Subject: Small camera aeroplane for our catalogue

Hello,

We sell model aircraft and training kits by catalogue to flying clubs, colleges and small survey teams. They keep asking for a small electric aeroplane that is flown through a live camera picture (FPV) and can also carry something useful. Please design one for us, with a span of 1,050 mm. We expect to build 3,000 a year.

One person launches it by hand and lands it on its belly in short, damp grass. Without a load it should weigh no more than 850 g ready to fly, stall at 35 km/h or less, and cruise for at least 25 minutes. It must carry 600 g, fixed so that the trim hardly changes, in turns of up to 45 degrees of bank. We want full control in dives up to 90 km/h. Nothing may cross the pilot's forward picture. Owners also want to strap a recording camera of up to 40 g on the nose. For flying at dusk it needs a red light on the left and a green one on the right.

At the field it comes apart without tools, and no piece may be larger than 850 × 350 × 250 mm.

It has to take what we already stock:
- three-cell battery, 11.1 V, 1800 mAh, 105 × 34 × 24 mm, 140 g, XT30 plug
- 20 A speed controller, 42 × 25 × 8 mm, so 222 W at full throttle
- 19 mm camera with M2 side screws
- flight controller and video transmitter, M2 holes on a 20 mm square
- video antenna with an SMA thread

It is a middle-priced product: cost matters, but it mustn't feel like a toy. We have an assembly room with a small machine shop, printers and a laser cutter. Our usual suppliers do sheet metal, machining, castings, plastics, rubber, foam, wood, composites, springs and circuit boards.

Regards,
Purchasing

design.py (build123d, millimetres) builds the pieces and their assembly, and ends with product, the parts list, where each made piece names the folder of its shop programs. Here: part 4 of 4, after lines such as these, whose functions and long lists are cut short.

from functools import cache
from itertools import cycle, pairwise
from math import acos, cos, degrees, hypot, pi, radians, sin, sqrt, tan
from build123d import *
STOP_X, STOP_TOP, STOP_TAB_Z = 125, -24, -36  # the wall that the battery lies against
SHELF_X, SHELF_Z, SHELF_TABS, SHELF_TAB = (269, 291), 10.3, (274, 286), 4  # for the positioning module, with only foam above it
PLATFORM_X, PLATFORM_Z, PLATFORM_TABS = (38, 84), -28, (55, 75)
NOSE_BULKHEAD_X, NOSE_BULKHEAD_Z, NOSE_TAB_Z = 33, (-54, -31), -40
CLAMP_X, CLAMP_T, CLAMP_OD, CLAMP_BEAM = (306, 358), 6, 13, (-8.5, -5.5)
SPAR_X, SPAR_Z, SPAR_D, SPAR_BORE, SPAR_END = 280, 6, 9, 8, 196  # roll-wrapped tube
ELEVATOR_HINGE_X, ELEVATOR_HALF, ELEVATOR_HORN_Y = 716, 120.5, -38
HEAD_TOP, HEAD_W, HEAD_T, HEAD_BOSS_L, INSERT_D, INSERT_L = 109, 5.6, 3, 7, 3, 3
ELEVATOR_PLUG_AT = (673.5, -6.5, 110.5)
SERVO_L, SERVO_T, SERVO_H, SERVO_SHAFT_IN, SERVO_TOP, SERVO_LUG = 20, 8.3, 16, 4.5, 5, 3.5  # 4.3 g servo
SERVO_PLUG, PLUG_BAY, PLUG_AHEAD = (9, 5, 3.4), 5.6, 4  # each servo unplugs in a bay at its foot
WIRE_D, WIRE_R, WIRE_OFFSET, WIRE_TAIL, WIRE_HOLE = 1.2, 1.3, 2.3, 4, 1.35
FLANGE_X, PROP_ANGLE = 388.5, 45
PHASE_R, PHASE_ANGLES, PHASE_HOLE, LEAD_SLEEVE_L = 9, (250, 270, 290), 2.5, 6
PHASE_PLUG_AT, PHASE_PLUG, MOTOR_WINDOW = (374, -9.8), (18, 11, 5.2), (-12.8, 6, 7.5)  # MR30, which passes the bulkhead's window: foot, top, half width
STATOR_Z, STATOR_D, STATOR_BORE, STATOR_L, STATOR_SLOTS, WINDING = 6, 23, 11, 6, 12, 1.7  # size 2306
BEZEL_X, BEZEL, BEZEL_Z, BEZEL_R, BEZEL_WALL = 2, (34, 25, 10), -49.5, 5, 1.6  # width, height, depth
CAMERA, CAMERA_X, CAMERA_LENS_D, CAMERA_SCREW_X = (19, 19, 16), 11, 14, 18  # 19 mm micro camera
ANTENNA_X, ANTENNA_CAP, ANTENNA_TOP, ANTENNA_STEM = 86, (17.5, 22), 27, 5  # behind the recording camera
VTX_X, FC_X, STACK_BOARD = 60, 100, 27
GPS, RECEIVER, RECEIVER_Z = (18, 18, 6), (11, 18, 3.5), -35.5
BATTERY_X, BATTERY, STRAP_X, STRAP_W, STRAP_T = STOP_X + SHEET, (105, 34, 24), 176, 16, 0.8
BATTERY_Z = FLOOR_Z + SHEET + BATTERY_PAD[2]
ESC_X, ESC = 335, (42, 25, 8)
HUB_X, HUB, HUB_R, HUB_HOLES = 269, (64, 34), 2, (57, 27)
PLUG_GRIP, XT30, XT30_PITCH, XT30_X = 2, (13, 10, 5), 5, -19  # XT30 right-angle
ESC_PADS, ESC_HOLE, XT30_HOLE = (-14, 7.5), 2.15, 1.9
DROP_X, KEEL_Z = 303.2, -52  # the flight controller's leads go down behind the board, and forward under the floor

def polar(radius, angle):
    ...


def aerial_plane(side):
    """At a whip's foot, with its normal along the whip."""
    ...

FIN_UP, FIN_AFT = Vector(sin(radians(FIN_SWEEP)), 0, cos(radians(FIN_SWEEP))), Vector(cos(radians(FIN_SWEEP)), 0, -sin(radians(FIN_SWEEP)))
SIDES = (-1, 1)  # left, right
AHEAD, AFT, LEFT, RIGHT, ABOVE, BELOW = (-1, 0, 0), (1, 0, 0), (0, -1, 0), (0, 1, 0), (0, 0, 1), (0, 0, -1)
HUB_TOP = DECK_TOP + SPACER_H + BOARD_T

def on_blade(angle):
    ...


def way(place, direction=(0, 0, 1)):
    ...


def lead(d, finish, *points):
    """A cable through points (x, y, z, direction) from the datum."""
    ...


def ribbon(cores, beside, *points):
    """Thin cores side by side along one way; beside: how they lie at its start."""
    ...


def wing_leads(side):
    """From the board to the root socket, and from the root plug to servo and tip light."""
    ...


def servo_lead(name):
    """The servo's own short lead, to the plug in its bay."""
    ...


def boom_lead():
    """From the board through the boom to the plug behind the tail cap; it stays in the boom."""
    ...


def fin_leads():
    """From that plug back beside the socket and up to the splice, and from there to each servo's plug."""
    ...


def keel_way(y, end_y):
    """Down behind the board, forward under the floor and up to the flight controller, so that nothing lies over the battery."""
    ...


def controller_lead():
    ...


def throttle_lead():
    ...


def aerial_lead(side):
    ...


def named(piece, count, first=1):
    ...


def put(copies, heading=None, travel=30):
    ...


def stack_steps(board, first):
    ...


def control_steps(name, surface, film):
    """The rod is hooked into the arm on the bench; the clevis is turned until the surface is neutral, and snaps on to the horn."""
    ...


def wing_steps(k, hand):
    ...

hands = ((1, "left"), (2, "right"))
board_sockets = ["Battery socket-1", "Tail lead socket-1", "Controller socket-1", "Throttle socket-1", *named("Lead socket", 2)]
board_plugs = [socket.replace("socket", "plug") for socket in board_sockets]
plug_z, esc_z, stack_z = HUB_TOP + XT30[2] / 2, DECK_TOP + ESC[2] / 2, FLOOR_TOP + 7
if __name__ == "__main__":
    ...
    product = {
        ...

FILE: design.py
        # Supply rails
        #   11.1 V, 22 A at most and 3 A in cruise: battery, XT30 plug, 30 A fuse on the distribution board; from there two 18 AWG leads to the speed controller (20 A).
        #   11.1 V, 2 A, through a 3 A fuse of its own from the XT30 plug, so that the controls outlive the motor's fuse: the step-down converter, and one core to the
        #   flight controller, which passes it to the video transmitter (0.3 A).
        #   5 V, 3 A: the step-down converter; servos (0.5 A each at stall), tip lights (20 mA each), flight controller, and through it receiver and positioning module.
        #   The pack has no protection board of its own: the speed controller cuts the motor at 3.2 V a cell, and the pack is charged outside, on a balancing charger.
        # Drives and sensors
        #   Motor: speed controller, MR30 plug, three 20 AWG leads sleeved through mount and flange; sensorless, braked by the controller; throttle by way of the board.
        #   Aileron servos and tip lights: flight controller, distribution board, root socket and plug, leads in the wing's groove. A transistor on the board switches the lights.
        #   Elevator and rudder servos: distribution board, four cores in a braided sleeve (not drawn) inside the boom, plug behind the tail cap, splice in the fin, and three cores to each servo.
        #   Receiver and positioning module: serial ports of the flight controller; two coaxial leads to the whips. Camera: video transmitter, then coaxial lead to the antenna.
        # Start: the flight controller holds the motor off until 0.3 s after the throw, and allows 222 W for 20 s, then 148 W.
        # Stop: the flight controller disarms the motor by a switch on the transmitter or on loss of signal; pulling the battery plug cuts everything.
        # The leads are drawn without the 20 of slack that they have at each plug, and without fanning out to its pins
        "cables": [
            *(lead(2.3, colour, (BATTERY_X + 5, y, BATTERY_Z + BATTERY[2], ABOVE), (BATTERY_X + 19, y, plug_z, AFT), (HUB_X + XT30_X - XT30[0] - 7, y, plug_z, AFT))
              for y, colour in ((-XT30_PITCH / 2, "red silicone"), (XT30_PITCH / 2, "black silicone"))),
            *(lead(2.3, colour, (HUB_X + ESC_PADS[0], side * ESC_PADS[1], HUB_TOP, ABOVE), (HUB_X + ESC_PADS[0] + 8, side * 9, HUB_TOP + 8, AFT), (SPAR_X + 5, side * 9.5, HUB_TOP + 6.5, (1, 0, -0.15)),
                   (CLAMP_X[0], side * 9.5, esc_z + 2, (1, 0, -0.25)), (ESC_X - ESC[0] / 2, side * 9.5, esc_z, AFT)) for side, colour in ((-1, "red silicone"), (1, "black silicone"))),
            *(cable for y, z in (polar(PHASE_R, angle) for angle in PHASE_ANGLES) for cable in (
                lead(1.8, "black silicone", (ESC_X + ESC[0] / 2, y, PHASE_PLUG_AT[1] - 1.4, AFT), (PHASE_PLUG_AT[0] - PHASE_PLUG[0] / 2, y, PHASE_PLUG_AT[1] - 0.4, AFT)),
                lead(1.8, "black silicone", (PHASE_PLUG_AT[0] + PHASE_PLUG[0] / 2, y, z, AFT), (FLANGE_X + STATOR_Z - WINDING, y, z, AFT)))),
            *throttle_lead(), *controller_lead(),
            *wing_leads(-1), *wing_leads(1),
            *servo_lead("left aileron"), *servo_lead("right aileron"), *servo_lead("rudder"),
            *boom_lead(), *fin_leads(),
            *ribbon(3, AFT, *((ELEVATOR_PLUG_AT[0], y, HEAD_TOP + 3.2, LEFT) for y in (ELEVATOR_PLUG_AT[1] - SERVO_PLUG[0] / 2, ELEVATOR_HORN_Y + WIRE_OFFSET + SERVO_TOP + SERVO_H))),
            *ribbon(4, RIGHT, (STOP_X - RECEIVER[2], 0, RECEIVER_Z + 3, AHEAD), (FC_X + 7, -8, RECEIVER_Z + 3, (-1, -0.5, 0)), (FC_X, -11, stack_z + 1.9, BELOW)),
            aerial_lead(-1), aerial_lead(1),
            *ribbon(4, RIGHT, (VTX_X + 13.2, 3, stack_z, AFT), (FC_X - 13.2, 3, stack_z, AFT)),
            *ribbon(4, RIGHT, (sum(SHELF_X) / 2 + GPS[0] / 2, 6, SHELF_Z + 3, AFT), (DROP_X, 6, SHELF_Z - 8, BELOW), *keel_way(6, 4)),
            *ribbon(3, RIGHT, (CAMERA_X + CAMERA[2], 3, BEZEL_Z + 5, AFT), (NOSE_BULKHEAD_X + 3, 3, BEZEL_Z + 6, (1, 0, 0.2)), (VTX_X - 13.2, 3, stack_z, AFT)),
            lead(1.1, "black PVC", (ANTENNA_X, 0, PLATFORM_Z - 6, BELOW), (ANTENNA_X - 4, -1, PLATFORM_Z - 10, AHEAD), (VTX_X + 13.2, -3, stack_z, AHEAD)),
        ],
        "order": [
            {"group": "rotor", "steps": [put("Rotor bell-1"), put(["Bearing outer ring-2", "Bearing inner ring-2"], AHEAD), put("Race spacer-1", AHEAD),
                                         put(["Bearing outer ring-1", "Bearing inner ring-1"], AHEAD), put("Magnet ring-1", AHEAD)]},
            # The rotor is balanced with its yoke on, and takes a pair of blades that are matched to 5 mg
            {"group": "drive", "steps": [put("Motor sleeve-1"), put(named("Lead sleeve", 3), AHEAD), put("Stator-1", AFT), put("@rotor", AFT), put("Bearing spacer-1", AFT), put("Wave washer-1", AFT),
                                         put("Circlip-1", AFT), put("Hub yoke-1", AFT), put(named("Yoke screw", 2), AFT), put("Motor mount-1", AHEAD), put(named("Flange screw", 4), AHEAD)]},
            {"group": "nose", "steps": [put("Nose bulkhead-1"), put(named("Mount nut", 2), AFT)]},
            {"group": "bulkhead", "steps": [put("Motor bulkhead-1"), put(named("Motor nut", 4), AHEAD)]},
            {"group": "front clamp", "steps": [put("Boom clamp-1"), put("Boom key-1", BELOW)]},
            {"group": "floor", "steps": [put("Battery floor-1"), *stack_steps("Video transmitter-1", 1), *stack_steps("Flight controller-1", 5), put(named("Battery pad", 2), ABOVE),
                                         put(named("Payload post", 2), BELOW), put(named("Payload screw", 2), ABOVE)]},
            {"group": "stop", "steps": [put("Battery stop-1"), put("Receiver-1", AHEAD)]},
            {"group": "board", "steps": [put("Distribution board-1"), put(board_sockets, ABOVE)]},
            {"group": "deck", "steps": [put("Deck-1"), *stack_steps("@board", 9), put("Speed controller-1", ABOVE)]},
            {"group": "platform", "steps": [put("Camera platform-1"), put("Antenna socket-1", BELOW), put("Antenna nut-1", ABOVE)]},
            put("Frame side-1"), *(put(member, RIGHT, 50) for member in ("@floor", "@deck", "@stop", "Module shelf-1", "@platform", "@nose", "@bulkhead", "@front clamp", "Boom clamp-2")),
            # The boom lines up both clamps before the frame is closed and glued
            put("Boom-1", AFT, 100), put(named("Clamp screw", 2), ABOVE), put("Frame side-2", RIGHT, 50), put("Positioning module-1", ABOVE),
            put("Pod left-1", LEFT, 50), put("Pod right-1", RIGHT, 50), put("Wing joiner-1", RIGHT, 210), put("Root plate-1", LEFT, 130), put("Root plate-2", RIGHT, 130),
            put("Wing socket-1", LEFT), put("Wing socket-2", RIGHT), put(named("Pod magnet", 8), ABOVE), put(board_plugs[1:], ABOVE, 40),
            *(put(f"Aerial-{k}", aerial_plane(side).z_dir, 25) for k, side in enumerate(SIDES, 1)),
            # The motor slides along the boom, which centres it, and comes off the same way
            put("Phase plug-1", AFT, 25), put("@drive", AFT, 290), put(named("Motor screw", 4), AFT),
            {"group": "camera", "steps": [put("Camera mount-1"), put("Camera-1", AFT, 45), put("Camera screw-1", LEFT), put("Camera screw-2", RIGHT)]},
            put("@camera", AHEAD, 45), put(named("Mount screw", 2), AHEAD, 50), put("Antenna-1", ABOVE),
            {"group": "socket", "steps": [put("Tail socket-1"), put("Insert-3", LEFT), put("Boom key-2", BELOW)]},
            {"group": "fin frame", "steps": [put("Fin head-1"), put(named("Insert", 2), ABOVE), put("Fin post-1", -FIN_UP), put("@socket", -FIN_UP)]},
            {"group": "fin", "steps": [put("Fin left-1"), put("@fin frame", RIGHT), put("Lead splice-1", RIGHT), put("Fin right-1", RIGHT), *control_steps("rudder", "Rudder-1", "Rudder hinge-1")]},
            put("@fin", AFT, 140), put("Pinch screw-1", RIGHT), put("Tail plug-1", AFT), put("Tail cap-1", AFT),
            {"group": "stabiliser", "steps": [put("Stabiliser-1"), put("Stabiliser spar-1", BELOW), put("Stabiliser cover-1", ABOVE), *control_steps("elevator", "Elevator-1", "Elevator hinge-1")]},
            put("@stabiliser", ABOVE), put(named("Stabiliser screw", 2), ABOVE),
            *(step for k, angle in ((1, 0), (2, 180)) for step in (put(f"Blade-{k}", way(on_blade(angle), AFT)), put(f"Pivot screw-{k}", way(on_blade(angle), RIGHT)))),
            *(step for k, hand in hands for step in ({"group": f"{hand} wing", "steps": wing_steps(k, hand)}, put(f"@{hand} wing", (0, SIDES[k - 1], 0), 135))),
            put("Battery-1", ABOVE, 80), {"put": ["Battery strap-1"], "in_place": "wound"}, put("Battery plug-1", AHEAD, 12),
            {"group": "wing hatch", "steps": [put("Wing hatch-1"), put(named("Hatch magnet", 4, 5), BELOW), put("Hatch grip-1", ABOVE)]}, put("@wing hatch", ABOVE, 40),
            {"group": "nose hatch", "steps": [put("Nose hatch-1"), put(named("Hatch magnet", 4), BELOW)]}, put("@nose hatch", ABOVE, 60),
        ],
        "show": [
            {"move": {"propeller": 720, "left aileron": 20, "right aileron": -20, "rudder": 25}, "seconds": 1.2, "steady": True},
            {"move": {"propeller": 1800, "left aileron": -20, "right aileron": 20, "rudder": -25}, "seconds": 1.4, "steady": True},
            {"move": {"propeller": 2520, "left aileron": 0, "right aileron": 0, "rudder": 0, "elevator": -20}, "seconds": 1, "steady": True},
            {"move": {"propeller": 2880, "elevator": 20}, "seconds": 1},
            {"move": {"blade 1 fold": 90, "blade 2 fold": 90, "elevator": 0}, "seconds": 1},
            {"move": {"blade 1 fold": 0, "blade 2 fold": 0}, "seconds": 0.6},
        ],
        "spec": {"size": [745, 1050, 185], "grams": 650, "volts": 11.1, "watts": 222},  # at full throttle; it cruises on 34 W
    }
